**Product:** a brushed DC motor for radio-controlled crawlers and scale trucks

**Who and why**
- Hobby builders need a spare drive motor that bolts straight into the common gearbox. A worn motor is replaced whole.
- This is a cheap product, and cost weighs heavily.

**Volume and maker**
- 200,000 a year.
- We are a maker of small metal and moulded goods. Hard tooling is fine at this volume.
- We don't work beryllium alloys, and we can't fire magnets or carbons.

**Must fit**
- Gearbox plate: two M3 screws 25 mm apart, entering the motor by up to 5 mm; a central hole 13 mm across and 5 mm deep.
- Pinions: 1/8 inch bore, 10 mm long, held by a set screw. The gearbox leaves 18 mm from the mounting face to the shaft's end.
- Motor bay: 36 mm across and 62 mm deep behind the mounting face, terminals included, loose leads excluded.
- Mass: 180 g at most.

**Performance at 7.2 V**
- 17,000 to 22,000 rpm unloaded.
- At least 15,000 rpm at 15 mN·m.
- Starts from any position and runs alike both ways.
- Shaft end play of 0.5 mm at most, for the gear mesh.
- Must not upset the truck's radio receiver.

**Abuse**
- A jammed wheel stalls the motor at full voltage for one second. The smallest pinion is about 10 mm across its pitch circle.
- A tight pinion is pushed on with 100 N.
- A lead is pulled with 50 N.

**Environment**
- Trail dust and damp, -10 to 40 °C. No immersion.

The designer's answer:

**What the truck asks of the motor**

The bay fixes the envelope, so speed and torque have to come out of a 36 mm circle. The other hard cases are abuse: a stall, a pinion pushed on and a lead pulled. The last two try to push the rear end out of the housing, so the rear closure needs as much care as the windings.

**Magnets, housing and core**

I use a drawn steel can, 35.6 mm across and 50 mm long with a 1 mm wall. It is housing, mount and return path for the flux in one piece. Two ferrite arcs, 4.9 mm thick and 27 mm long, each span 130 degrees. The core is 23 mm across, which leaves a 0.4 mm air gap.

I estimate 0.18 mWb a pole, or 0.31 T over the magnet's 584 mm² facing the core. All of it crosses the steel midway between the magnets, where the side windows also lie. The two side walls leave about 79 mm² there. Alone they would have to carry 2.3 T, more than mild steel holds, so they are full and the front face and end plate take the rest. Neodymium magnets would cost more and gain little through that steel. A 2 mm wall would carry more, but it adds about 30 g net of the ferrite it displaces. That takes a motor of about 160 g past 180 g.

The core is 22 mm long. A 30 mm core, with the can lengthened to suit, would bring the depth behind the mounting face to 64 mm against 62.

Three poles are the fewest that start from any angle. Five would run smoother, but need five coils and five segments in a cheap motor.

Three coils of 20 turns make 120 conductors: 120 × 0.18 mWb / 2π = 3.4 mN·m/A. Each coil is about 1.4 m of 0.7 mm wire, or 0.062 ohm. In delta that gives 0.041 ohm, and I allow 0.045 ohm more for brushes and leads. With about 2 A unloaded, the speed is (7.2 - 0.17) V / 3.44 mV·s = 2,044 rad/s, or 19,500 rpm. Fifteen turns would give about 26,000 rpm and 25 turns about 15,600, both outside the range. Stalled, the motor draws 84 A and makes 0.29 N·m.

The flux in the core reverses at over 300 Hz, so the sheets are 0.5 mm electrical steel with an oxide skin. A progressive die stamps them and locks them together with half-sheared pegs. Each 44th sheet is pierced instead, which parts one stack from the next. Epoxy powder, 0.3 mm thick, keeps the wire off the steel.

**Keeping the magnets still**

Ferrite chips if it is pressed hard, and glue needs curing time. I hold the magnets with the can and a wire spring instead. Four dents stop them at the front, two tangs lanced from the wall stop one long edge of each, and a U of 1.8 mm spring wire wedges the other edges apart. At stall each magnet takes half the torque, about 9 N at the spring, against an estimated 20 N a leg.

**Shaft and bearings**

The shaft is hardened stainless steel, ground to 3.17 mm for 1/8 inch pinions, with a flat 10.5 mm long for the set screw. The stall torque on a 10 mm pinion is 58 N at the teeth. With 60 N acting 7.5 mm beyond the front bearing, the shaft bends at about 145 MPa, which is little for this steel.

Ball bearings would last longer but cost more. Oil-filled bronze bushings 3.5 mm long suffice: at 15 mN·m the front one carries 3.5 N on 11 mm² at 3.1 m/s, about 1.0 MPa·m/s, where this bronze usually takes about 1.8.

Can, end plate, bushings and washers scatter by an estimated 0.24 mm each way along the shaft, which would use up nearly all of the 0.5 mm allowed. A shim of 0.1 to 0.7 mm, picked after gauging, therefore sets the end play to 0.3 mm.

**Brushes that press, guide and conduct**

A brush in a tube with a coil spring would press more evenly as it wears, but each side then needs a tube, a spring and a flexible shunt. I use one leaf a side, which carries the current, holds the brush and presses it. Beryllium copper is ruled out, so the leaf is phosphor bronze, 0.25 by 5 mm. It is bent 17 degrees further than it sits, which gives 4.1 mm of travel and an estimated 1.8 N on a new brush. The 14 mm lever puts about 490 MPa in its return bend, which is high for this alloy, so a hard temper must be specified.

The brushes stand on the magnets' centre line, so the timing is the same both ways. Each covers 55 degrees of the 7.6 mm commutator. That leaves 125 degrees between them, so a 110 degree segment never touches both.

The carrier is glass-filled flame-retardant nylon. It insulates the leaves and brass terminals, and its sleeves line the terminals' way through the steel end plate. A ceramic capacitor from each terminal to that plate leads brush noise into the housing.

**Closing the rear**

A moulded end cap would creep around a warm bushing. I use a 1 mm steel plate with a drawn boss. It seats on a step in the can's rim, is keyed by two ears and is held by two lips swaged over it. A 100 N push on the shaft loads each lip with 50 N. A 50 N pull on a lead is off centre and puts about 54 N on the nearer lip. That is about 110 MPa in the lip with the load midway along its overlap, and about 200 MPa at its inner edge.

**Making and assembling it**

At 200,000 a year, press tools, progressive dies and moulds pay. The can is drawn in stages with its boss. Its mounting holes are extruded inward, because the 1 mm face alone is too thin for M3. That gives 2 mm of metal, 0.5 mm of it countersunk. Magnets, brushes, rivets, washers, shims and capacitors are bought.

1. Press the stack on the shaft, coat it, and bond on the moulded commutator.
2. Wind the coils into the open hooks, then close and fuse the hooks. Press on the collar, varnish, skim and balance.
3. Press the front bushing into the can. Add magnets and spring, and magnetise.
4. Build the end cap: leaves with their brushes, terminals and rivets on the carrier, then the plate with its bushing, then the capacitors.
5. Gauge, pick the shim and slide in the rotor.
6. Hold the brushes apart with two pins through the cap's vents, seat the cap, withdraw the pins and swage the lips.
7. Solder the leads and wrap the label.

**Check against the brief**

- **Bay:** met as drawn, but narrowly across. 35.84 mm over the label leaves 0.16 mm of the 36 mm, and the can's tolerance must stay within it; the depth over the soldered terminals is 56.3 mm against 62.
- **Gearbox plate:** met. Holes 25 mm apart; the boss is 11 mm across, 12.6 mm over its root blend, and 4.5 mm high, for a hole 13 mm by 5 mm. A screw 5 mm in stops level with the magnets' front ends and stays outside the end turns.
- **Pinion:** met. The shaft ends 16.2 mm from the mounting face, within the 18 mm, and 11.2 mm beyond the plate.
- **Mass:** met, about 160 g against 180 g.
- **Speed:** to be tested. I calculate 19,500 rpm free and about 18,500 rpm at 15 mN·m, but the flux is an estimate; if it is off, the turns must change.
- **Starting:** not shown. Three poles leave no dead spot, but the torque at the worst angle must be worked out against cogging.
- **Both directions alike:** to be tested. The timing is neutral, but the commutator drags both brushes towards their leaves' return bends one way and away from them the other. I have yet to work out the force each way.
- **End play:** met at 0.3 mm against 0.5, if shim steps and gauging errors add under 0.2 mm.
- **Radio noise:** to be tested.
- **One-second stall:** to be tested, and tight. The hardest-worked coil carries 56 A and heats by about 105 K, so from 40 °C it reaches 145 °C. A motor already hot from running will go higher, and the wire's enamel class must be set for that. The leaf's arm may gain 150 K and its narrower flaps more, which can cost them some spring: both need more section or a more conductive alloy. A stall at -10 °C can demagnetise ferrite, so the magnets' grade must be worked out for it.
- **Pinion push and lead pull:** to be tested at the lips. DC01 can yield from about 140 MPa, so they need more width or a stronger steel. The end plate sees about 130 MPa across its vents, which is also too close, so it needs a stronger steel too.
- **Dust and damp:** to be tested. The can and end plate are plated, but the vents are open and grit can reach the commutator.
- **Cost:** not costed; it must be before release.

The brush gear is the weakest part. Force falls below 1 N once about 1.8 mm of a brush has worn, and sooner if spreading the leaves in assembly gives them a permanent set. The brief sets no life, so I must ask the buyer for one; a longer life needs a leaf with more travel.

design.py (build123d, millimetres) builds the pieces and their assembly, and ends with product, the parts list, where each made piece names the folder of its shop programs. Its other words: bodies: what moves as one, the first standing still; joins: how the copies of a body hold; joints: a tree, each at 0 in the pose drawn; flexible: thin and springy; springs: their two ends; cables: drawn only; order: each copy with the way it comes from, and how far; show: about six seconds of the product at work; stands: false if it is held, hung or bolted down; mounted: what a wall, door or bench holds; set: formed after fitting; part_of: the larger machine; in_place: wound, tied or threaded where it sits; yearly: how many are made in a year; spec: the ratings, loads, sizes and flows of such a product.

FILE: design.py
"""540-size brushed DC motor: three poles of 20 turns in delta."""
from math import asin, cos, degrees, radians, sin, tan

from build123d import *


# In every piece Z runs along the shaft from the can's rear rim; windows and terminals lie on X, magnets and brushes on Y.
PLAY, MOULD_PLAY, DRAFT = 0.1, 0.3, 0.5
LEAN = tan(radians(DRAFT))
# Can
CAN_D, CAN_L, WALL, CORNER_R = 35.6, 50, 1, 2.5
CAN_R, BORE_R = CAN_D / 2, CAN_D / 2 - WALL
BOSS_D, BOSS_H, BOSS_R, ROOT_R, BOSS_HOLE = 11, 4.5, 1.2, 0.8, 7  # enters the 13 mm hole of a 540 mount
MOUNT_PITCH, MOUNT_D, MOUTH_D = 25, 3, 4  # 540 mount: two M3 holes
NECK_D, NECK_H, NECK_R = 3.7, 1, 0.5  # collars extruded from the holes' own metal carry the threads
VENT_R, VENT_W, VENT_ARC, VENT_AT = 11.5, 4, 28, 45
INDEX_R, INDEX_D = 14, 2.4
WINDOW_Z, WINDOW_L, WINDOW_W = 14.3, 16, 5.5
SQUARE_Z, SQUARE = 38.6, 3.2
DENT_AT, DENT_R, DENT_IN, DENT_WALL = 60, 4, 0.9, 0.9  # four round dents stop the magnets
TANG_Z, TANG_W, TANG_ARC, TANG_IN = 29, 5, 11, 1.2  # lanced magnet stops on the far side
SWELL = 0.07  # a tongue thickens as it is pressed in to a smaller circle
RIM_T = 0.55  # a step in the rim seats the end plate all round
RIM_R = CAN_R - RIM_T
NOTCH_AT, NOTCH_W = 45, 7  # two notches in the rim key the end plate
CRIMP_AT, CRIMP_ARC, CRIMP_IN = 135, 14, 0.6  # two lips of the rim are swaged in over the step
# Label
LABEL_T, LABEL_Z, LABEL_L, LABEL_MARGIN, LABEL_WINDOW_L = 0.12, 1, 44.8, 0.8, 19
LABEL_ARC, SEAM_AT = 359, 295
# Magnets and their spring
MAGNET_Z, MAGNET_L, MAGNET_ARC, AIR_GAP = 18, 27, 130, 0.4
SPRING_D, SPRING_Z, SPRING_LEG, SPRING_FREE = 1.8, 25, 18, 6.5
EDGE_AT = 90 - MAGNET_ARC / 2
SPRING_AT = EDGE_AT - degrees(asin(SPRING_D / 2 / (BORE_R - SPRING_D / 2)))
SPRING_X, SPRING_R = ((BORE_R - SPRING_D / 2) * f(radians(SPRING_AT)) for f in (cos, sin))
# End plate
PLATE_T, PLATE_Z, PLATE_D = 1, 1, 2 * RIM_R - PLAY
REAR_BOSS_D, REAR_BOSS_H, REAR_HOLE = 10.2, 4, 6
CAP_Z = PLATE_Z + PLATE_T
CAP_VENT_R, CAP_VENT_D, CAP_VENT_AT = 9, 4, 135  # each vent lets a pin in behind a slack brush leaf
# Shaft: 1/8 inch, for standard pinions
SHAFT_D, SHAFT_Z, SHAFT_L, SHAFT_CHAMFER, FLAT_L, FLAT_DEPTH = 3.17, -3.3, 69.5, 0.3, 10.5, 0.4
KNURL_D, KNURL_Z, KNURL_L = 3.3, 4, 44.5  # commutator, core and collar sit on a knurl
SHAFT_BORE, BASE_BORE = 3.2, 3.33  # metal bores run on the journals or bite on the knurl; the phenolic one would split, and is bonded
# Bushings, thrust washers, shim and collar
BUSH_L, BUSH_EDGE, BUSH_TIGHT = 3.5, 0.3, 0.05  # pressed home on a pin that keeps the bore's size
WASHER_D, WASHER_T, END_PLAY = 7, 0.5, 0.3
SHIM_D, SHIM_T = 6, 0.4  # picked from 0.1 to 0.7 once can, armature and end cap are gauged: it sets the end play
FRONT_SEAT, REAR_SEAT = BOSS_D - 2 * WALL, REAR_BOSS_D - 2 * PLATE_T
FRONT_BUSH_Z, REAR_BUSH_Z = CAN_L + BOSS_H - WALL - BUSH_L, CAP_Z - REAR_BOSS_H
FRONT_WASHER_Z, REAR_WASHER_Z = FRONT_BUSH_Z - END_PLAY / 2 - WASHER_T, REAR_BUSH_Z + BUSH_L + END_PLAY / 2
COLLAR_D, COLLAR_L, COLLAR_CHAMFER = 5.8, 3, 0.3
# Core and winding
POLES, CORE_D, SHEETS, SHEET_T = 3, 23, 44, 0.5
HUB_R, POLE_W, SHOE_R, SHOE_ARC, SHOE_FILLET = 3.3, 4.4, 10, 96, 1.5
CORE_L = SHEETS * SHEET_T
CORE_Z = MAGNET_Z + 2
LOCK_R, LOCK_D, LOCK_H, LOCK_TIGHT = 8, 1.5, 0.25, 0.02  # a half-sheared peg on each pole locks a sheet into the next
COAT_T = 0.3  # epoxy between core and wire
COPPER_D, WIRE_D = 0.7, 0.73  # bare, and over the enamel
WIRE_PITCH, WIRE_BEND, FIRST_ROW, TAIL_OUT, TAIL_UP = 0.75, 0.8, 3, 1.8, 1.6
ROWS = (0, 1, 2, 3, 4, 5, 6, 5, 4, 3, 2, 1, 2, 3, 4, 5, 4, 3, 2, 1)  # where each of the 20 turns lies along the pole
# Commutator
COMM_D, SEGMENT_T, SEGMENT_ARC, SEGMENT_Z, SEGMENT_L = 7.6, 0.5, 110, 3.8, 8.6
COMM_R, SLEEVE_R, SHOULDER_Z = COMM_D / 2, COMM_D / 2 - SEGMENT_T, SEGMENT_Z + SEGMENT_L
CLAW_PITCH, CLAW_W, CLAW_L, CLAW_R, CLAW_SPAN = 3, 0.8, 1.2, 4.5, 4.6  # two claws at each end of a segment curl into the phenolic
HOOK_Z, HOOK_W, HOOK_R, HOOK_L = 13.9, 1.4, COPPER_D / 2, 1.2  # closed on the bare copper
BASE_Z, BASE_END, BASE_CHAMFER, SPACER_D, UNDERCUT = REAR_WASHER_Z + WASHER_T, HOOK_Z + HOOK_R, 0.4, 5.2, 0.4
CARRIER_D, CARRIER_T, CARRIER_TOP, CARRIER_HOLE = 2 * BORE_R - PLAY - MOULD_PLAY, 1.2, 9.4, 11
GATE_FLAT = 0.5  # a flat on the rim keeps the gate's vestige off the can's bore
POST_X, POST_W, POST_ROOF, POST_HOLLOW = 10.2, 5.4, 1.5, 3.5
PRONG_ARC, PRONG_GAP, PEG_R, PEG_D, PEG_HEAD, PEG_HEAD_H = 20, 0.6, 12, 2, 3.6, 0.6
SLEEVE_W, SLEEVE_L, SLEEVE_H, SLOT_W, SLOT_L = 2.9, 6.2, 1.6, 1.2, 4.4  # insulate the lugs from the end plate
# Brush gear
BRUSH_Z, BRUSH_W, BRUSH_H, BRUSH_L = 6.2, 3.5, 4, 4
ROOT_W, ROOT_L, ROOT_BARB, ROOT_LEAD, ROOT_BITE = 2.4, 2.4, 0.12, 0.3, 0.04  # the flaps' edges bite into the brush's root behind its head
LEAF_T, LEAF_W, LEAF_BEND, LEAF_KNEE, LEAF_TIP, FOOT_W, FOOT_BEND = 0.25, 5, 0.9, 20, 3.8, 4.6, 0.6
RETURN_X, RETURN_L, FLAP_W, FLAP_L, FLAP_SLIT, FLAP_ANGLE = 14.1, 2.6, 2, 1.1, 0.3, 65  # the leaf doubles back, and two sprung flaps grip the brush
LEAF_FREE = 17  # degrees by which the commutator spreads a leaf: 4.1 mm, the brush's whole length; 1.8 N new, 0.5 N when 3 mm are worn
FLAP_FREE = 5  # degrees by which the root spreads a flap: 0.12 mm and 4 N
LEAF_ROOT_Y, LEAF_PAD_Y = -(POST_W + LEAF_T) / 2, -(COMM_R + BRUSH_L + LEAF_T / 2)
PAD_X = RETURN_X - (LEAF_ROOT_Y - RETURN_L - LEAF_PAD_Y) / tan(radians(LEAF_KNEE))
FLAP_X = ROOT_W / 2 - ROOT_BITE + (LEAF_BEND + LEAF_T) * sin(radians(FLAP_ANGLE)) + FLAP_L * cos(radians(FLAP_ANGLE))
FLAP_H = (LEAF_BEND + LEAF_T) * (1 - cos(radians(FLAP_ANGLE))) + FLAP_L * sin(radians(FLAP_ANGLE))
ROOT_HOLE = FLAP_W + 2 * FLAP_SLIT
LUG_T, LUG_W, LUG_X, LUG_END, LUG_BEND, LUG_EYE = 0.8, 4, 13.5, -5.5, 0.8, 1.8  # the lead is hooked through the eye before it is soldered
EYE_D, SOLDER_EAR = 4.6, (2, 4.6)  # the terminal's foot, and its ear for the capacitor
TERMINAL_Z, LUG_MID = CARRIER_TOP + LEAF_T, LUG_X + LUG_T / 2
RIVET_D, RIVET_HOLE, RIVET_HEAD, RIVET_HEAD_H, RIVET_BORE, RIVET_TAIL, RIVET_TAIL_H = 2, 2.2, 4, 0.7, 1.3, 3.2, 0.4  # JIS B1215
DISC_D, DISC_T, DISC_Y, PIN_D, PIN_PITCH, EARTH_Y, EARTH_HOLE = 5, 2, 7, 0.6, 2.5, 10, 1  # capacitor
DISC_X = POST_X - 0.5
LEAD_D, ROLL, FLAT_AT = 2.8, 25, 165

LOW = (Align.CENTER, Align.CENTER, Align.MIN)


def polar(r, angle):
    return r * cos(radians(angle)), r * sin(radians(angle))


def radial(angle):
    """The plane through the shaft's axis at that angle: x is the radius, y is Z."""
    return Plane.XZ.rotated((0, 0, angle))


def turned(*corners, arc=360, at=0):
    """A solid of revolution, over an arc about the angle at, from corners (r, z) or (r, z, fillet)."""
    with BuildPart() as solid:
        with BuildSketch(radial(at - arc / 2)) as section:
            Polygon(*[c[:2] for c in corners], align=None)
            for r, z, radius in [c for c in corners if len(c) == 3]:
                fillet(section.vertices().sort_by_distance((r, z, 0))[0], radius)
        revolve(axis=Axis.Z, revolution_arc=arc)
    return solid.part


def sector(r0, r1, z0, z1, arc=360, at=0):
    return turned((r0, z0), (r1, z0), (r1, z1), (r0, z1), arc=arc, at=at)


def can_form(inset, stock=0):
    """The outside of the drawn can or, set in by the wall, its inside, with stock in the bearing's seat."""
    r, boss, face = CAN_R - inset, BOSS_D / 2 - inset - stock, CAN_L - inset
    return turned((0, 0), (r, 0), (r, face, CORNER_R - inset), (boss, face, ROOT_R + inset), (boss, face + BOSS_H, BOSS_R - inset), (0, face + BOSS_H))


def face_openings():
    with BuildSketch() as openings:
        with Locations((0, INDEX_R)):
            Circle(INDEX_D / 2)
        with PolarLocations(0, 4, VENT_AT):
            SlotArc(Edge.make_circle(VENT_R, start_angle=-VENT_ARC / 2, end_angle=VENT_ARC / 2), VENT_W)
    return openings.sketch


def side_openings(margin=0, length=WINDOW_L):
    """Window and square."""
    with BuildSketch() as openings:
        with Locations((0, WINDOW_Z)):
            SlotOverall(length, WINDOW_W + 2 * margin)
        with Locations((0, SQUARE_Z)):
            RectangleRounded(SQUARE + 2 * margin, SQUARE + 2 * margin, 0.5)
    return openings.sketch


def necks():
    """The collars behind the mounting holes."""
    r, face = NECK_D / 2, CAN_L - WALL
    neck = turned((0, face - NECK_H), (r, face - NECK_H), (r, face, NECK_R), (r + 2 * NECK_R, face), (0, CAN_L))
    return [Pos(X=side * MOUNT_PITCH / 2) * neck for side in (1, -1)]


def make_can(lanced=True):
    with BuildPart() as can:
        add(can_form(0))
        add(can_form(WALL), mode=Mode.SUBTRACT)
        Cylinder(RIM_R, CAP_Z, align=LOW, mode=Mode.SUBTRACT)
        add(necks())
        with Locations((0, 0, CAN_L)), PolarLocations(MOUNT_PITCH / 2, 2):
            CounterSinkHole(MOUNT_D / 2, MOUTH_D / 2, WALL + NECK_H, 90)
        Hole(BOSS_HOLE / 2)
        extrude(Pos(Z=CAN_L) * face_openings(), 2 * WALL, both=True, mode=Mode.SUBTRACT)
        extrude(Plane.YZ * side_openings(), CAN_D, both=True, mode=Mode.SUBTRACT)
        Box(2 * CAN_D, NOTCH_W, CAP_Z, rotation=(0, 0, NOTCH_AT), align=LOW, mode=Mode.SUBTRACT)
        if lanced:
            dents = [Pos(*polar(CAN_R + DENT_R - DENT_IN, at), MAGNET_Z + MAGNET_L) * Rot(Z=at) for at in (DENT_AT, -DENT_AT, 180 + DENT_AT, 180 - DENT_AT)]
            with Locations(*dents):
                Sphere(DENT_R + DENT_WALL, 0, align=LOW)
            add(can_form(0), mode=Mode.INTERSECT)
            with Locations(*dents):
                Sphere(DENT_R, 0, align=LOW, mode=Mode.SUBTRACT)
            for root, tip in ((EDGE_AT - TANG_ARC, EDGE_AT), (TANG_ARC - EDGE_AT, -EDGE_AT)):
                add(sector(BORE_R - 1, CAN_R + 1, TANG_Z, TANG_Z + TANG_W, TANG_ARC, (tip + root) / 2), mode=Mode.SUBTRACT)
                with BuildSketch(Plane.XY.offset(TANG_Z)):
                    Polygon(polar(BORE_R, root), polar(CAN_R, root), polar(CAN_R - TANG_IN + SWELL, tip), polar(BORE_R - TANG_IN, tip), align=None)
                extrude(amount=TANG_W, dir=(0, 0, 1))
            for lip in (CRIMP_AT, CRIMP_AT + 180):
                add(sector(BORE_R - 1, CAN_R + 1, 0, PLATE_Z, CRIMP_ARC, lip), mode=Mode.SUBTRACT)
                add(sector(RIM_R - CRIMP_IN, CAN_R, PLATE_Z * CRIMP_IN / (RIM_T + CRIMP_IN), PLATE_Z, CRIMP_ARC, lip))
    return can.part


def make_label():
    with BuildPart() as label:
        add(sector(CAN_R, CAN_R + LABEL_T, LABEL_Z, LABEL_Z + LABEL_L, LABEL_ARC, SEAM_AT - 180))
        extrude(Plane.YZ * side_openings(LABEL_MARGIN, LABEL_WINDOW_L), CAN_D, both=True, mode=Mode.SUBTRACT)
    return label.part


def make_magnet():
    inner = CORE_D / 2 + AIR_GAP
    return turned((inner, 0, 0.5), (BORE_R, 0), (BORE_R, MAGNET_L), (inner, MAGNET_L, 0.5), arc=MAGNET_ARC, at=90)


def make_magnet_spring():
    with BuildPart() as spring:
        with BuildLine(Plane.YZ) as path:
            Line((SPRING_R, SPRING_LEG), (SPRING_R, 0))
            ThreePointArc((SPRING_R, 0), (0, -SPRING_R), (-SPRING_R, 0))
            Line((-SPRING_R, 0), (-SPRING_R, SPRING_LEG))
        with BuildSketch(Plane((0, SPRING_R, SPRING_LEG))):
            Circle(SPRING_D / 2)
        sweep(path=path.line)
    return spring.part


def make_bushing(seat):
    r, bore, land, edge = (seat + BUSH_TIGHT) / 2, SHAFT_BORE / 2, 0.15, BUSH_EDGE
    return turned((bore, 0), (r - land - edge, 0), (r - land, edge), (r, edge), (r, BUSH_L - edge), (r - land, BUSH_L - edge), (r - land - edge, BUSH_L), (bore, BUSH_L))


def make_front_bushing():
    return make_bushing(FRONT_SEAT)


def make_rear_bushing():
    return make_bushing(REAR_SEAT)


def make_shaft():
    with BuildPart() as shaft:
        Cylinder(SHAFT_D / 2, SHAFT_L, align=LOW)
        chamfer(shaft.edges().filter_by(GeomType.CIRCLE), SHAFT_CHAMFER)
        with Locations((0, 0, KNURL_Z - SHAFT_Z)):
            Cylinder(KNURL_D / 2, KNURL_L, align=LOW)
        with Locations((SHAFT_D / 2 - FLAT_DEPTH, 0, SHAFT_L - FLAT_L)):
            Box(SHAFT_D, SHAFT_D, FLAT_L, align=(Align.MIN, Align.CENTER, Align.MIN), mode=Mode.SUBTRACT)
    return shaft.part


def core_outline(d=CORE_D):
    """Hub, poles and shoes."""
    with BuildSketch() as outline:
        Circle(d / 2)
        Circle(SHOE_R, mode=Mode.SUBTRACT)
        with PolarLocations(0, POLES, 180 / POLES):
            Polygon((0, 0), polar(d, SHOE_ARC / 2 - 180 / POLES), polar(d, 180 / POLES - SHOE_ARC / 2), align=None, mode=Mode.SUBTRACT)
        Circle(HUB_R)
        with PolarLocations(0, POLES):
            Rectangle(SHOE_R, POLE_W, align=(Align.MIN, Align.CENTER))
        fillet([v for k in range(POLES) for v in outline.vertices().sort_by_distance((*polar(SHOE_R, 360 / POLES * k), 0))[:2]], SHOE_FILLET)
    return outline.sketch


def make_lamination(pegs=True):
    with BuildPart() as lamination:
        with BuildSketch():
            add(core_outline())
            Circle(SHAFT_BORE / 2, mode=Mode.SUBTRACT)
        extrude(amount=SHEET_T)
        with PolarLocations(LOCK_R, POLES):
            Cylinder(LOCK_D / 2, LOCK_H if pegs else SHEET_T, align=LOW, mode=Mode.SUBTRACT)
        if pegs:
            with Locations((0, 0, SHEET_T)), PolarLocations(LOCK_R, POLES):
                Cylinder((LOCK_D + LOCK_TIGHT) / 2, LOCK_H, align=LOW)
    return lamination.part


def make_end_lamination():
    """Pierced in place of the pegs, it parts one stack from the next in the die."""
    return make_lamination(pegs=False)


def make_core_coat():
    """Epoxy powder, fused on the hot stack in its slots and on its ends; the shoes' faces are wiped bare."""
    with BuildPart() as coat:
        extrude(core_outline(), CORE_L)
        offset(amount=COAT_T)
        add(sector(KNURL_D / 2, CORE_D / 2, -CORE_L, 2 * CORE_L), mode=Mode.INTERSECT)
        extrude(core_outline(), CORE_L, mode=Mode.SUBTRACT)
    return coat.part


def coil_path():
    """From the hook on one side of a pole, 20 times round it, to the hook on the other side; each change of way starts a layer."""
    y, runs = POLE_W / 2 + COAT_T + WIRE_D / 2, []
    for k, row in enumerate(ROWS):
        climb = WIRE_PITCH if 0 < k < len(ROWS) - 1 and ROWS[k - 1] == ROWS[k + 1] else 0
        runs += [(FIRST_ROW + row * WIRE_PITCH, -y), (FIRST_ROW + row * WIRE_PITCH, y + climb)]
        y += climb
    ends = (CORE_Z + CORE_L, CORE_Z)
    hooks = [[Vector(COMM_R + HOOK_R, way * out, HOOK_Z).rotate(Axis.Z, -way * 180 / POLES) for out in (0.02, TAIL_OUT)] for way in (1, -1)]
    with BuildLine() as path:
        FilletPolyline(*hooks[0], (*runs[0], HOOK_Z + TAIL_UP), (*runs[0], ends[0]), radius=WIRE_BEND)
        for k, (here, there) in enumerate(zip(runs, runs[1:])):
            TangentArc((*here, ends[k % 2]), (*there, ends[k % 2]), tangent=(0, 0, (-1) ** k))
            if there != runs[-1]:
                Line((*there, ends[k % 2]), (*there, ends[1 - k % 2]))
        FilletPolyline((*runs[-1], ends[0]), (*runs[-1], HOOK_Z + TAIL_UP), *hooks[1][::-1], radius=WIRE_BEND)
    return path.wire()


def make_coil():
    path = coil_path()
    with BuildPart() as coil:
        with BuildSketch(Plane(path @ 0, z_dir=path % 0)):
            Circle(WIRE_D / 2)
        sweep(path=path)
    return coil.part


def commutator_form():
    """The moulded commutator: slotted between its segments, with a lead-in for the brushes and a spacer that meets the core."""
    bore, floor, end = BASE_BORE / 2, COMM_R - UNDERCUT, CORE_Z - COAT_T
    with BuildPart() as form:
        add(turned((bore, BASE_Z), (COMM_R - BASE_CHAMFER, BASE_Z), (COMM_R, BASE_Z + BASE_CHAMFER), (COMM_R, BASE_END), (SPACER_D / 2, BASE_END, 0.4),
                   (SPACER_D / 2 - LEAN * (end - BASE_END), end), (bore, end)))
        for k in range(POLES):
            add(turned((floor - LEAN * SHOULDER_Z, 0), (COMM_D, 0), (COMM_D, SHOULDER_Z), (floor, SHOULDER_Z), arc=360 / POLES - SEGMENT_ARC, at=360 / POLES * k), mode=Mode.SUBTRACT)
    return form.part


def make_commutator_base():
    with BuildPart() as base:
        add(commutator_form())
        for place in PolarLocations(0, POLES, 180 / POLES):
            add(place * make_segment(), mode=Mode.SUBTRACT)
    return base.part


def hook(angle):
    r, bend = COMM_R - SEGMENT_T / 2, HOOK_R + SEGMENT_T / 2
    with BuildPart() as tang:
        with BuildSketch(Plane.XZ):
            with BuildLine():
                root = Line((r, SHOULDER_Z), (r, HOOK_Z))
                curl = JernArc(root @ 1, (0, 1), bend, -angle)
                PolarLine(curl @ 1, HOOK_L + radians(180 - angle) * bend, direction=curl % 1)
            trace(line_width=SEGMENT_T)
        extrude(amount=HOOK_W / 2, both=True)
    return tang.part


def claw_form(r):
    """All that lies under the segment's inside or outside, which curl inward at both ends."""
    with BuildPart() as form:
        with BuildSketch(radial(180)), Locations((0, SEGMENT_Z + SEGMENT_L / 2)):
            SlotCenterToCenter(CLAW_SPAN, 2 * (CLAW_R - COMM_R + r), rotation=90)
            Rectangle(r, 2 * SEGMENT_L, align=(Align.MIN, Align.CENTER), mode=Mode.INTERSECT)
        revolve(axis=Axis.Z)
    return form.part


def make_segment(hook_angle=180):
    with BuildPart() as segment:
        add(sector(0, COMM_D, 0, CORE_Z, SEGMENT_ARC) & claw_form(COMM_R))
        add(claw_form(SLEEVE_R), mode=Mode.SUBTRACT)
        with BuildSketch(Plane.YZ), Locations((0, SEGMENT_Z + SEGMENT_L / 2)):
            Rectangle(COMM_D, SEGMENT_L)
            with GridLocations(CLAW_PITCH, 0, 2, 1):
                Rectangle(CLAW_W, SEGMENT_L + 2 * CLAW_L)
        extrude(amount=COMM_D, mode=Mode.INTERSECT)
        add(hook(hook_angle))
    return segment.part


def make_collar():
    with BuildPart() as collar:
        Cylinder(COLLAR_D / 2, COLLAR_L, align=LOW)
        chamfer(collar.edges().sort_by(Axis.Z)[-1], COLLAR_CHAMFER)
        Hole(SHAFT_BORE / 2)
    return collar.part


def make_washer():
    return sector(SHAFT_BORE / 2, WASHER_D / 2, 0, WASHER_T)


def make_shim():
    return sector(SHAFT_BORE / 2, SHIM_D / 2, 0, SHIM_T)


def plate_form(inset, stock=0):
    """All that lies ahead of the end plate's outer face or, set in by its thickness, of its inner face."""
    boss, face = REAR_BOSS_D / 2 - inset - stock, PLATE_Z + inset
    return turned((0, face - REAR_BOSS_H), (boss, face - REAR_BOSS_H, BOSS_R - inset), (boss, face, 0.4 + inset), (CAN_D, face), (CAN_D, CARRIER_TOP), (0, CARRIER_TOP))

def plate_openings():
    with BuildSketch() as openings:
        with PolarLocations(LUG_MID, 2):
            RectangleRounded(SLEEVE_W + MOULD_PLAY, SLEEVE_L + MOULD_PLAY, 0.9)
        with PolarLocations(PEG_R, 2, 90):
            Circle((PEG_D + MOULD_PLAY) / 2)
        with PolarLocations(CAP_VENT_R, 2, CAP_VENT_AT):
            Circle(CAP_VENT_D / 2)
        with Locations((DISC_X, EARTH_Y), (-DISC_X, -EARTH_Y)):
            Circle(EARTH_HOLE / 2)
    return openings.sketch


def make_end_plate():
    with BuildPart() as plate:
        add(sector(REAR_HOLE / 2, PLATE_D / 2, -CAN_L, CAP_Z))
        with BuildSketch(Plane.XY.offset(PLATE_Z)):  # two ears
            Rectangle(CAN_D, NOTCH_W - PLAY, rotation=NOTCH_AT)
            Circle(CAN_R - PLAY, mode=Mode.INTERSECT)
            Circle(REAR_BOSS_D, mode=Mode.SUBTRACT)
        extrude(amount=PLATE_T)
        add(plate_form(0), mode=Mode.INTERSECT)
        add(plate_form(PLATE_T), mode=Mode.SUBTRACT)
        extrude(plate_openings(), CAP_Z, (0, 0, 1), mode=Mode.SUBTRACT)
    return plate.part


def post_hollows():
    """Room for the rivets' tails, clear of the end plate."""
    r, roof = POST_HOLLOW / 2, CARRIER_TOP - POST_ROOF
    hollow = turned((0, CAP_Z), (r + LEAN * (roof - CAP_Z), CAP_Z), (r, roof), (0, roof))
    return [Pos(X=x) * hollow for x in (POST_X, -POST_X)]


def carrier_form(r, z, flare, corner=0):
    """The carrier's cup or its hollow, from z up to the rim, with the gate's flat."""
    with BuildPart() as form:
        add(turned((0, z), (r, z), (r + flare, CARRIER_TOP), (0, CARRIER_TOP)))
        split(bisect_by=Plane((r - GATE_FLAT, 0, z), z_dir=(z - CARRIER_TOP, 0, flare)))
        if corner:
            fillet(form.edges().group_by(Axis.Z)[0], corner)
    return form.part


def make_brush_carrier(staked=True):
    r, inner, floor, prong = CARRIER_D / 2, CARRIER_D / 2 - CARRIER_T, CAP_Z + CARRIER_T, MAGNET_Z - PRONG_GAP
    rim, end = LEAN * (CARRIER_TOP - CAP_Z), LEAN * (prong - CAP_Z)
    with BuildPart() as carrier:
        for x in (POST_X, -POST_X):
            for z in (floor, CARRIER_TOP):
                with BuildSketch(Plane((x, 0, z))):
                    RectangleRounded(*[POST_W - 2 * LEAN * (z - floor)] * 2, 1)
            loft()
        fillet(carrier.edges().group_by(Axis.Z)[-1], FOOT_BEND)
        add(carrier_form(r, CAP_Z, -rim) - carrier_form(inner, floor, rim, 0.5))
        Hole(CARRIER_HOLE / 2)
        fillet([e for wire in carrier.faces().sort_by_distance((0, PEG_R, floor))[0].inner_wires() for e in wire.edges()], 0.3)
        for at in (90, 270):  # prongs stop the magnets if a knock moves them back
            add(turned((inner + rim, CARRIER_TOP), (r - rim, CARRIER_TOP), (r - end, prong), (inner + end, prong), arc=PRONG_ARC, at=at))
        with BuildSketch(Plane.XY.offset(CAP_Z)), PolarLocations(LUG_MID, 2):
            RectangleRounded(SLEEVE_W, SLEEVE_L, 0.8)
        extrude(amount=-SLEEVE_H)
        tip, tip_h = (PEG_HEAD, PEG_HEAD_H) if staked else (PEG_D, PEG_HEAD_H * (PEG_HEAD / PEG_D) ** 2)
        with Locations((0, PEG_R, PLATE_Z), (0, -PEG_R, PLATE_Z)):
            Cylinder(PEG_D / 2, PLATE_T, align=LOW)
            Cylinder(tip / 2, tip_h, align=(Align.CENTER, Align.CENTER, Align.MAX))
        add(post_hollows(), mode=Mode.SUBTRACT)
        with BuildSketch():
            with PolarLocations(POST_X, 2):
                Circle(RIVET_HOLE / 2)
            with PolarLocations(LUG_MID, 2):
                Rectangle(SLOT_W, SLOT_L)
            with PolarLocations(CAP_VENT_R, 2, CAP_VENT_AT):
                Circle(CAP_VENT_D / 2)
            with Locations((DISC_X, EARTH_Y), (-DISC_X, -EARTH_Y)):
                Circle(EARTH_HOLE / 2)
        extrude(amount=CARRIER_TOP, mode=Mode.SUBTRACT)
    return carrier.part


def make_brush_leaf():
    """A foot on the post, a sprung arm, and two flaps for the brush."""
    bend, top, heel = LEAF_BEND + LEAF_T / 2, CARRIER_TOP + LEAF_T / 2, POST_X + FOOT_W / 2
    with BuildPart() as leaf:
        with BuildSketch(Plane.YZ.offset(heel)):
            with BuildLine():
                FilletPolyline((FOOT_W / 2, top), (LEAF_ROOT_Y, top), (LEAF_ROOT_Y, BRUSH_Z), radius=FOOT_BEND + LEAF_T / 2)
            trace(line_width=LEAF_T)
        extrude(amount=FOOT_W, dir=(-1, 0, 0))
        with BuildSketch(Plane.XY.offset(BRUSH_Z - LEAF_W / 2)):
            with BuildLine():
                FilletPolyline((heel - FOOT_W, LEAF_ROOT_Y), (RETURN_X, LEAF_ROOT_Y), (RETURN_X, LEAF_ROOT_Y - RETURN_L), (PAD_X, LEAF_PAD_Y), (-LEAF_TIP, LEAF_PAD_Y), radius=bend)
            trace(line_width=LEAF_T)
        extrude(amount=LEAF_W, dir=(0, 0, 1))
        with Locations((POST_X, 0, top)):
            Cylinder(RIVET_HOLE / 2, 2 * LEAF_T, mode=Mode.SUBTRACT)
        with Locations((0, LEAF_PAD_Y, BRUSH_Z)):
            Box(2 * FLAP_X, 2 * LEAF_T, ROOT_HOLE, mode=Mode.SUBTRACT)
        for side in (1, -1):
            with BuildSketch(Plane.XY.offset(BRUSH_Z)):
                with BuildLine():
                    flap = JernArc((side * FLAP_X, LEAF_PAD_Y), (-side, 0), bend, side * FLAP_ANGLE)
                    PolarLine(flap @ 1, FLAP_L, direction=flap % 1)
                trace(line_width=LEAF_T)
            extrude(amount=FLAP_W / 2, both=True)
    return leaf.part


def make_brush():
    back, neck, head = -(COMM_R + BRUSH_L), ROOT_W / 2, ROOT_W / 2 + ROOT_BARB
    flank = [(neck, 0), (neck, FLAP_H), (head, FLAP_H + ROOT_BARB), (head, ROOT_L - ROOT_LEAD), (head - ROOT_LEAD, ROOT_L)]
    with BuildPart() as brush:
        with BuildSketch(Plane.XZ.offset(-back)):
            Rectangle(BRUSH_W, BRUSH_H)
        extrude(amount=back)
        with BuildSketch():
            Polygon(*[(side * x, back - depth) for side in (-1, 1) for x, depth in flank[::-side]], align=None)
        extrude(amount=(ROOT_HOLE - PLAY) / 2, both=True)
        Cylinder(COMM_R, BRUSH_H, mode=Mode.SUBTRACT)
    return brush.part


def make_terminal():
    with BuildPart() as terminal:
        with BuildSketch(Plane.XZ):
            with BuildLine():
                top = TERMINAL_Z + LUG_T / 2
                FilletPolyline((POST_X, top), (LUG_MID, top), (LUG_MID, LUG_END + LUG_W / 2), radius=LUG_BEND + LUG_T / 2)
            trace(line_width=LUG_T)
        extrude(amount=LUG_W / 2, both=True)
        with BuildSketch(Plane.XY.offset(TERMINAL_Z)), Locations((POST_X, 0)):
            Circle(EYE_D / 2)
            RectangleRounded(*SOLDER_EAR, 0.5, align=(Align.CENTER, Align.MIN))
        extrude(amount=LUG_T)
        with BuildSketch(Plane.YZ.offset(LUG_X)), Locations((0, LUG_END + LUG_W / 2)):
            Circle(LUG_W / 2)
        extrude(amount=LUG_T)
        with Locations((POST_X, 0, TERMINAL_Z), Location((LUG_X, 0, LUG_END + LUG_W / 2), (0, 90, 0))):
            Cylinder(LUG_EYE / 2, 2 * LUG_T, mode=Mode.SUBTRACT)
        with Locations((POST_X, 0, TERMINAL_Z)):
            Cylinder(RIVET_HOLE / 2, 2 * LUG_T, mode=Mode.SUBTRACT)
    return terminal.part


def make_rivet():
    r, grip = RIVET_D / 2, LUG_T + LEAF_T + POST_ROOF
    return turned((0, RIVET_HEAD_H), (RIVET_HEAD / 2, RIVET_HEAD_H, 0.25), (RIVET_HEAD / 2, 0), (r, 0), (r, -grip), (RIVET_TAIL / 2, -grip),
                  (RIVET_TAIL / 2, -grip - RIVET_TAIL_H, 0.25), (RIVET_BORE / 2, -grip - RIVET_TAIL_H, 0.25), (RIVET_BORE / 2, RIVET_TAIL_H - grip), (0, RIVET_TAIL_H - grip))


def make_capacitor():
    z, top = CAP_Z + CARRIER_T + DISC_D / 2, TERMINAL_Z + LUG_T + PIN_D / 2
    live, earth = DISC_Y - PIN_PITCH / 2, DISC_Y + PIN_PITCH / 2
    with BuildPart() as capacitor:
        with Locations((0, DISC_Y, z)):
            Cylinder(DISC_D / 2, DISC_T, rotation=(0, 90, 0))
        fillet(capacitor.edges().filter_by(GeomType.CIRCLE), 0.6)
        for way in (((live, z), (live, top), (EYE_D / 2 + 0.3, top)), ((earth, z), (earth, CARRIER_TOP), (EARTH_Y, CARRIER_TOP), (EARTH_Y, PLATE_Z - 0.8))):
            with BuildLine(Plane.YZ) as pin:
                FilletPolyline(*way, radius=PIN_D)
            with BuildSketch(Plane((0, *way[0]))):
                Circle(PIN_D / 2)
            sweep(path=pin.line)
    return capacitor.part


def make_solder():
    """The bead that joins a lead to its lug."""
    with BuildPart() as bead:
        with BuildSketch(Plane.XZ.shift_origin((LUG_MID, 0, LUG_END))):
            with BuildLine():
                Spline((0.8, -0.8), (1.7, 1.5), (1.5, 3.5), (0, 4.8))
                Polyline((0, 4.8), (0, -0.8), (0.8, -0.8))
            make_face()
        revolve(axis=Axis((LUG_MID, 0, 0), (0, 0, 1)))
        with BuildSketch(Plane.YZ.offset(LUG_X)), Locations((0, LUG_END + CAN_L / 2)):
            SlotOverall(CAN_L, LUG_W, rotation=90)
        extrude(amount=LUG_T, mode=Mode.SUBTRACT)
    return bead.part


MOTOR = Pos(Z=CAN_R + LABEL_T) * Rot(X=-ROLL) * Plane.YZ.location
PAIR = [MOTOR * Rot(Z=angle) for angle in (180, 0)]  # plus, minus
ROTOR = MOTOR * Rot(Z=FLAT_AT)
POLE = [ROTOR * Rot(Z=360 / POLES * k) for k in range(POLES)]

if __name__ == "__main__":
    magnet, lamination, coil, segment, washer = make_magnet(), make_lamination(), make_coil(), make_segment(), make_washer()
    leaf, brush, terminal, rivet, capacitor, solder = make_brush_leaf(), make_brush(), make_terminal(), make_rivet(), make_capacitor(), make_solder()
    assembly = Compound(children=[
        MOTOR * make_can(),  # Can-1
        MOTOR * make_label(),  # Label-1
        MOTOR * Pos(Z=FRONT_BUSH_Z) * make_front_bushing(),  # Front bushing-1
        *[side * Pos(Z=MAGNET_Z) * magnet for side in PAIR],  # Magnet
        MOTOR * Pos(-SPRING_X, 0, SPRING_Z) * make_magnet_spring(),  # Magnet spring-1
        ROTOR * Pos(Z=SHAFT_Z) * make_shaft(),  # Shaft-1
        *[ROTOR * Pos(Z=CORE_Z + k * SHEET_T) * lamination for k in range(SHEETS - 1)],  # Lamination
        ROTOR * Pos(Z=CORE_Z + CORE_L - SHEET_T) * make_end_lamination(),  # End lamination-1
        ROTOR * Pos(Z=CORE_Z) * make_core_coat(),  # Core coat-1
        *[pole * coil for pole in POLE],  # Coil
        ROTOR * make_commutator_base(),  # Commutator base-1
        *[pole * Rot(Z=180 / POLES) * segment for pole in POLE],  # Segment
        ROTOR * Pos(Z=FRONT_WASHER_Z - SHIM_T - COLLAR_L) * make_collar(),  # Collar-1
        ROTOR * Pos(Z=FRONT_WASHER_Z - SHIM_T) * make_shim(),  # Shim-1
        *[ROTOR * Pos(Z=z) * washer for z in (FRONT_WASHER_Z, REAR_WASHER_Z)],  # Thrust washer
        MOTOR * make_end_plate(),  # End plate-1
        MOTOR * Pos(Z=REAR_BUSH_Z) * make_rear_bushing(),  # Rear bushing-1
        MOTOR * make_brush_carrier(),  # Brush carrier-1
        *[side * leaf for side in PAIR],  # Brush leaf
        *[side * Pos(Z=BRUSH_Z) * brush for side in PAIR],  # Brush
        *[side * terminal for side in PAIR],  # Terminal
        *[side * Pos(POST_X, 0, TERMINAL_Z + LUG_T) * rivet for side in PAIR],  # Rivet
        *[side * Pos(X=DISC_X) * capacitor for side in PAIR],  # Capacitor
        *[side * solder for side in PAIR],  # Solder bead
    ])


def point(x, y, z):
    return list((MOTOR * Pos(x, y, z)).position)


def copies(name, count):
    return [f"{name}-{k + 1}" for k in range(count)]


def put(*names, way=None, travel=CAN_L):
    return {"put": list(names), **({"from": way, "travel": travel} if way else {})}


FRONT, REAR = [1, 0, 0], [-1, 0, 0]
stack, coils, segments = [*copies("Lamination", SHEETS - 1), "End lamination-1"], copies("Coil", POLES), copies("Segment", POLES)
product = {
    "name": "540 brushed DC motor, 20 turns",
    "yearly": 200000,
    "pieces": {
        "Can": {"folder": "can", "material": "steel DC01", "finish": "chrome", "set": True},
        "Label": {"folder": "label", "material": "PET", "finish": "#26262b plastic", "flexible": True},
        "Front bushing": {"folder": "front_bushing", "material": "sintered bronze", "finish": "bronze"},  # both are filled with oil under vacuum after sizing
        "Rear bushing": {"folder": "rear_bushing", "material": "sintered bronze", "finish": "bronze"},
        "Magnet": {"bought": "ferrite arc magnet 33.6 x 23.8 x 27, 130 deg", "material": "ferrite", "finish": "dark grey paint", "grams": 21},
        "Magnet spring": {"folder": "magnet_spring", "material": "spring steel", "finish": "blackened steel"},  # stress-relieved after bending
        "Shaft": {"folder": "shaft", "material": "stainless steel 420", "finish": "stainless steel"},
        "Lamination": {"folder": "lamination", "material": "electrical steel M400-50A", "finish": "blackened steel"},  # an oxide skin insulates each sheet from the next
        "End lamination": {"folder": "end_lamination", "material": "electrical steel M400-50A", "finish": "blackened steel"},  # the same strip
        "Core coat": {"bought": "epoxy resin insulating powder, class F", "material": "resin", "finish": "#3f5a48 plastic", "grams": 1.2},
        "Coil": {"folder": "coil", "material": "copper", "finish": "copper", "flexible": True},  # enamelled; the three coils are one unbroken wire
        "Commutator base": {"folder": "commutator_base", "material": "bakelite", "finish": "#3a2a22 plastic"},
        "Segment": {"folder": "segment", "material": "copper", "finish": "copper", "set": True},
        "Collar": {"folder": "collar", "material": "brass C360", "finish": "brass"},
        "Thrust washer": {"bought": "NYLON M3"},
        "Shim": {"bought": "shim washer 3.2 x 6 x 0.4", "material": "stainless steel", "finish": "stainless steel", "grams": 0.06},
        "End plate": {"folder": "end_plate", "material": "steel DC01", "finish": "zinc steel"},
        "Brush carrier": {"folder": "brush_carrier", "material": "PA6-GF30 V0", "finish": "#d8d6c4 plastic", "set": True},
        "Brush leaf": {"folder": "brush_leaf", "material": "phosphor bronze", "finish": "phosphor bronze", "flexible": True},
        "Brush": {"bought": "copper-graphite carbon brush 3.5 x 4 x 6.4", "material": "graphite", "finish": "dark grey paint", "grams": 0.3},
        "Terminal": {"folder": "terminal", "material": "brass C260", "finish": "brass"},
        "Rivet": {"bought": "semi-tubular flat head rivet 2 x 4", "material": "steel", "finish": "zinc steel", "grams": 0.15, "set": True},
        "Capacitor": {"bought": "ceramic disc capacitor 100 nF 50 V", "material": "ceramic", "finish": "#6a5a32 plastic", "grams": 0.2},
        "Solder bead": {"bought": "tin solder", "material": "tin", "finish": "chrome", "grams": 0.2},
    },
    "bodies": {
        "stator": ["Can-1"],
        "rotor": ["Shaft-1", *stack, *coils, *segments, *copies("Thrust washer", 2), "Core coat-1", "Commutator base-1", "Collar-1", "Shim-1"],
    },
    "joins": [
        ["Label-1", "Can-1", "glue"],
        ["Front bushing-1", "Can-1", "press"],
        ["Rear bushing-1", "End plate-1", "press"],
        ["Can-1", "End plate-1", "stake"],
        ["Brush carrier-1", "End plate-1", "stake"],
        *[[piece, "Shaft-1", "press"] for piece in (*stack, "Collar-1")],
        ["Commutator base-1", "Shaft-1", "glue"],  # heat-cured epoxy, which keys into the knurl
        *[[sheet, following, "press"] for sheet, following in zip(stack, stack[1:])],  # interlocked in the die
        *[["Core coat-1", sheet, "glue"] for sheet in (stack[0], stack[-1])],  # fused on
        *[["Commutator base-1", segment, "overmould"] for segment in segments],
        *[[coil, "Core coat-1", "glue"] for coil in coils],  # impregnating varnish
        *[[coils[k], segments[k - back], "stake"] for k in range(POLES) for back in (0, 1)],  # the delta, hot-staked: an electrode closes each hook and fuses it to the wires
        *[[f"{a}-{k}", f"{b}-{k}", how] for k in (1, 2) for a, b, how in (
            ("Brush", "Brush leaf", "clamp"), ("Rivet", "Terminal", "stake"), ("Rivet", "Brush leaf", "stake"),
            ("Terminal", "Brush leaf", "solder"),  # the contact outlasts the creep of the post under its rivet
            ("Capacitor", "Terminal", "solder"), ("Solder bead", "Terminal", "solder"))],
        *[[f"Rivet-{k}", "Brush carrier-1", "stake"] for k in (1, 2)],
        *[[f"Capacitor-{k}", "End plate-1", "solder"] for k in (1, 2)],
    ],
    "joints": [{"name": "spin", "type": "hinge", "on": "stator", "moves": "rotor", "at": point(0, 0, CORE_Z), "axis": FRONT}],
    "springs": [{"copy": "Magnet spring-1", "from": ["stator", point(-SPRING_X, SPRING_R, SPRING_Z + SPRING_LEG)], "to": ["stator", point(-SPRING_X, -SPRING_R, SPRING_Z + SPRING_LEG)]}],
    "cables": [
        {"d": LEAD_D, "finish": "#f0483c rubber", "through": [["stator", point(-LUG_MID, 0, LUG_END), REAR], ["stator", point(-LUG_MID, 2.5, -16), [-1, 0.05, 0.1]], ["stator", [-80, -12, LEAD_D / 2], REAR]]},
        {"d": LEAD_D, "finish": "black rubber", "through": [["stator", point(LUG_MID, 0, LUG_END), REAR], ["stator", point(LUG_MID, -1.5, -17), REAR], ["stator", point(LUG_MID, 1, -36), [-1, 0.05, 0.1]], ["stator", [-85, 12, LEAD_D / 2], REAR]]},
    ],
    "order": [
        put("Can-1"),
        put("Front bushing-1", way=REAR, travel=60),
        put("Magnet-1", "Magnet-2", way=REAR),
        put("Magnet spring-1", way=REAR),
        {"group": "armature", "steps": [
            put("Shaft-1"),
            {"group": "core", "steps": [put(stack[0]), *[put(sheet, way=FRONT, travel=2) for sheet in stack[1:]]]},  # counted and stacked by the stamping die
            put("@core", way=FRONT),  # in one stroke, to the press's stop
            {"put": ["Core coat-1"], "in_place": "poured"},
            {"group": "commutator", "steps": [put(*segments), put("Commutator base-1", way=FRONT)]},  # moulded round them in one shot
            put("@commutator", way=REAR),
            *[{"put": [coil], "in_place": "wound"} for coil in coils],  # looped into the open hooks, which are then closed
            put("Collar-1", way=FRONT),  # then the commutator is skimmed true and the armature balanced
            put("Shim-1", way=FRONT),
            put("Thrust washer-1", way=FRONT),
            put("Thrust washer-2", way=REAR)]},
        put("@armature", way=REAR, travel=75),
        {"group": "end cap", "steps": [
            put("Brush carrier-1"),
            *[step for k, side in ((1, 1), (2, -1)) for step in (
                {"group": f"arm {k}", "steps": [put(f"Brush leaf-{k}"), put(f"Brush-{k}", way=list(Vector(point(0, -side, 0)) - Vector(point(0, 0, 0))), travel=10)]},
                put(f"@arm {k}", way=FRONT))],
            put("Terminal-1", "Terminal-2", way=FRONT),
            put("Rivet-1", "Rivet-2", way=FRONT),
            {"group": "plate", "steps": [put("End plate-1"), put("Rear bushing-1", way=FRONT)]},
            put("@plate", way=REAR),
            put("Capacitor-1", "Capacitor-2", way=FRONT)]},
        put("@end cap", way=REAR),  # two pins through its vents hold the brushes apart until it is home
        put("Solder bead-1", "Solder bead-2", way=REAR, travel=10),  # flowed on molten, round lead and lug
        {"put": ["Label-1"], "in_place": "wound"},  # wrapped once round
    ],
    "show": [{"move": {"spin": 360}, "seconds": 2}, {"move": {"spin": 2520}, "seconds": 4, "steady": True}],
    "stands": False,
    "mounted": ["Can-1"],
    "part_of": "radio-controlled crawler",
    "spec": {"volts": 7.2, "watts": 57, "grams": 156, "mates": [["Can-1", "M3"], ["Can-1", "holes 25"]], "loads": [
        {"joint": "spin", "newton_metres": 0.29},  # stall
        {"on": "Shaft-1", "newtons": 60, "way": [0, 0, -1], "at": point(0, 0, SHAFT_Z + SHAFT_L - FLAT_L / 2)},  # a pinion's teeth at stall
        {"on": "Shaft-1", "newtons": 100, "way": REAR, "at": point(0, 0, SHAFT_Z + SHAFT_L)},  # a tight pinion pushed on
        {"on": "Terminal-1", "newtons": 50, "way": REAR, "at": point(-LUG_MID, 0, LUG_END)}]},  # a pull on a lead
}
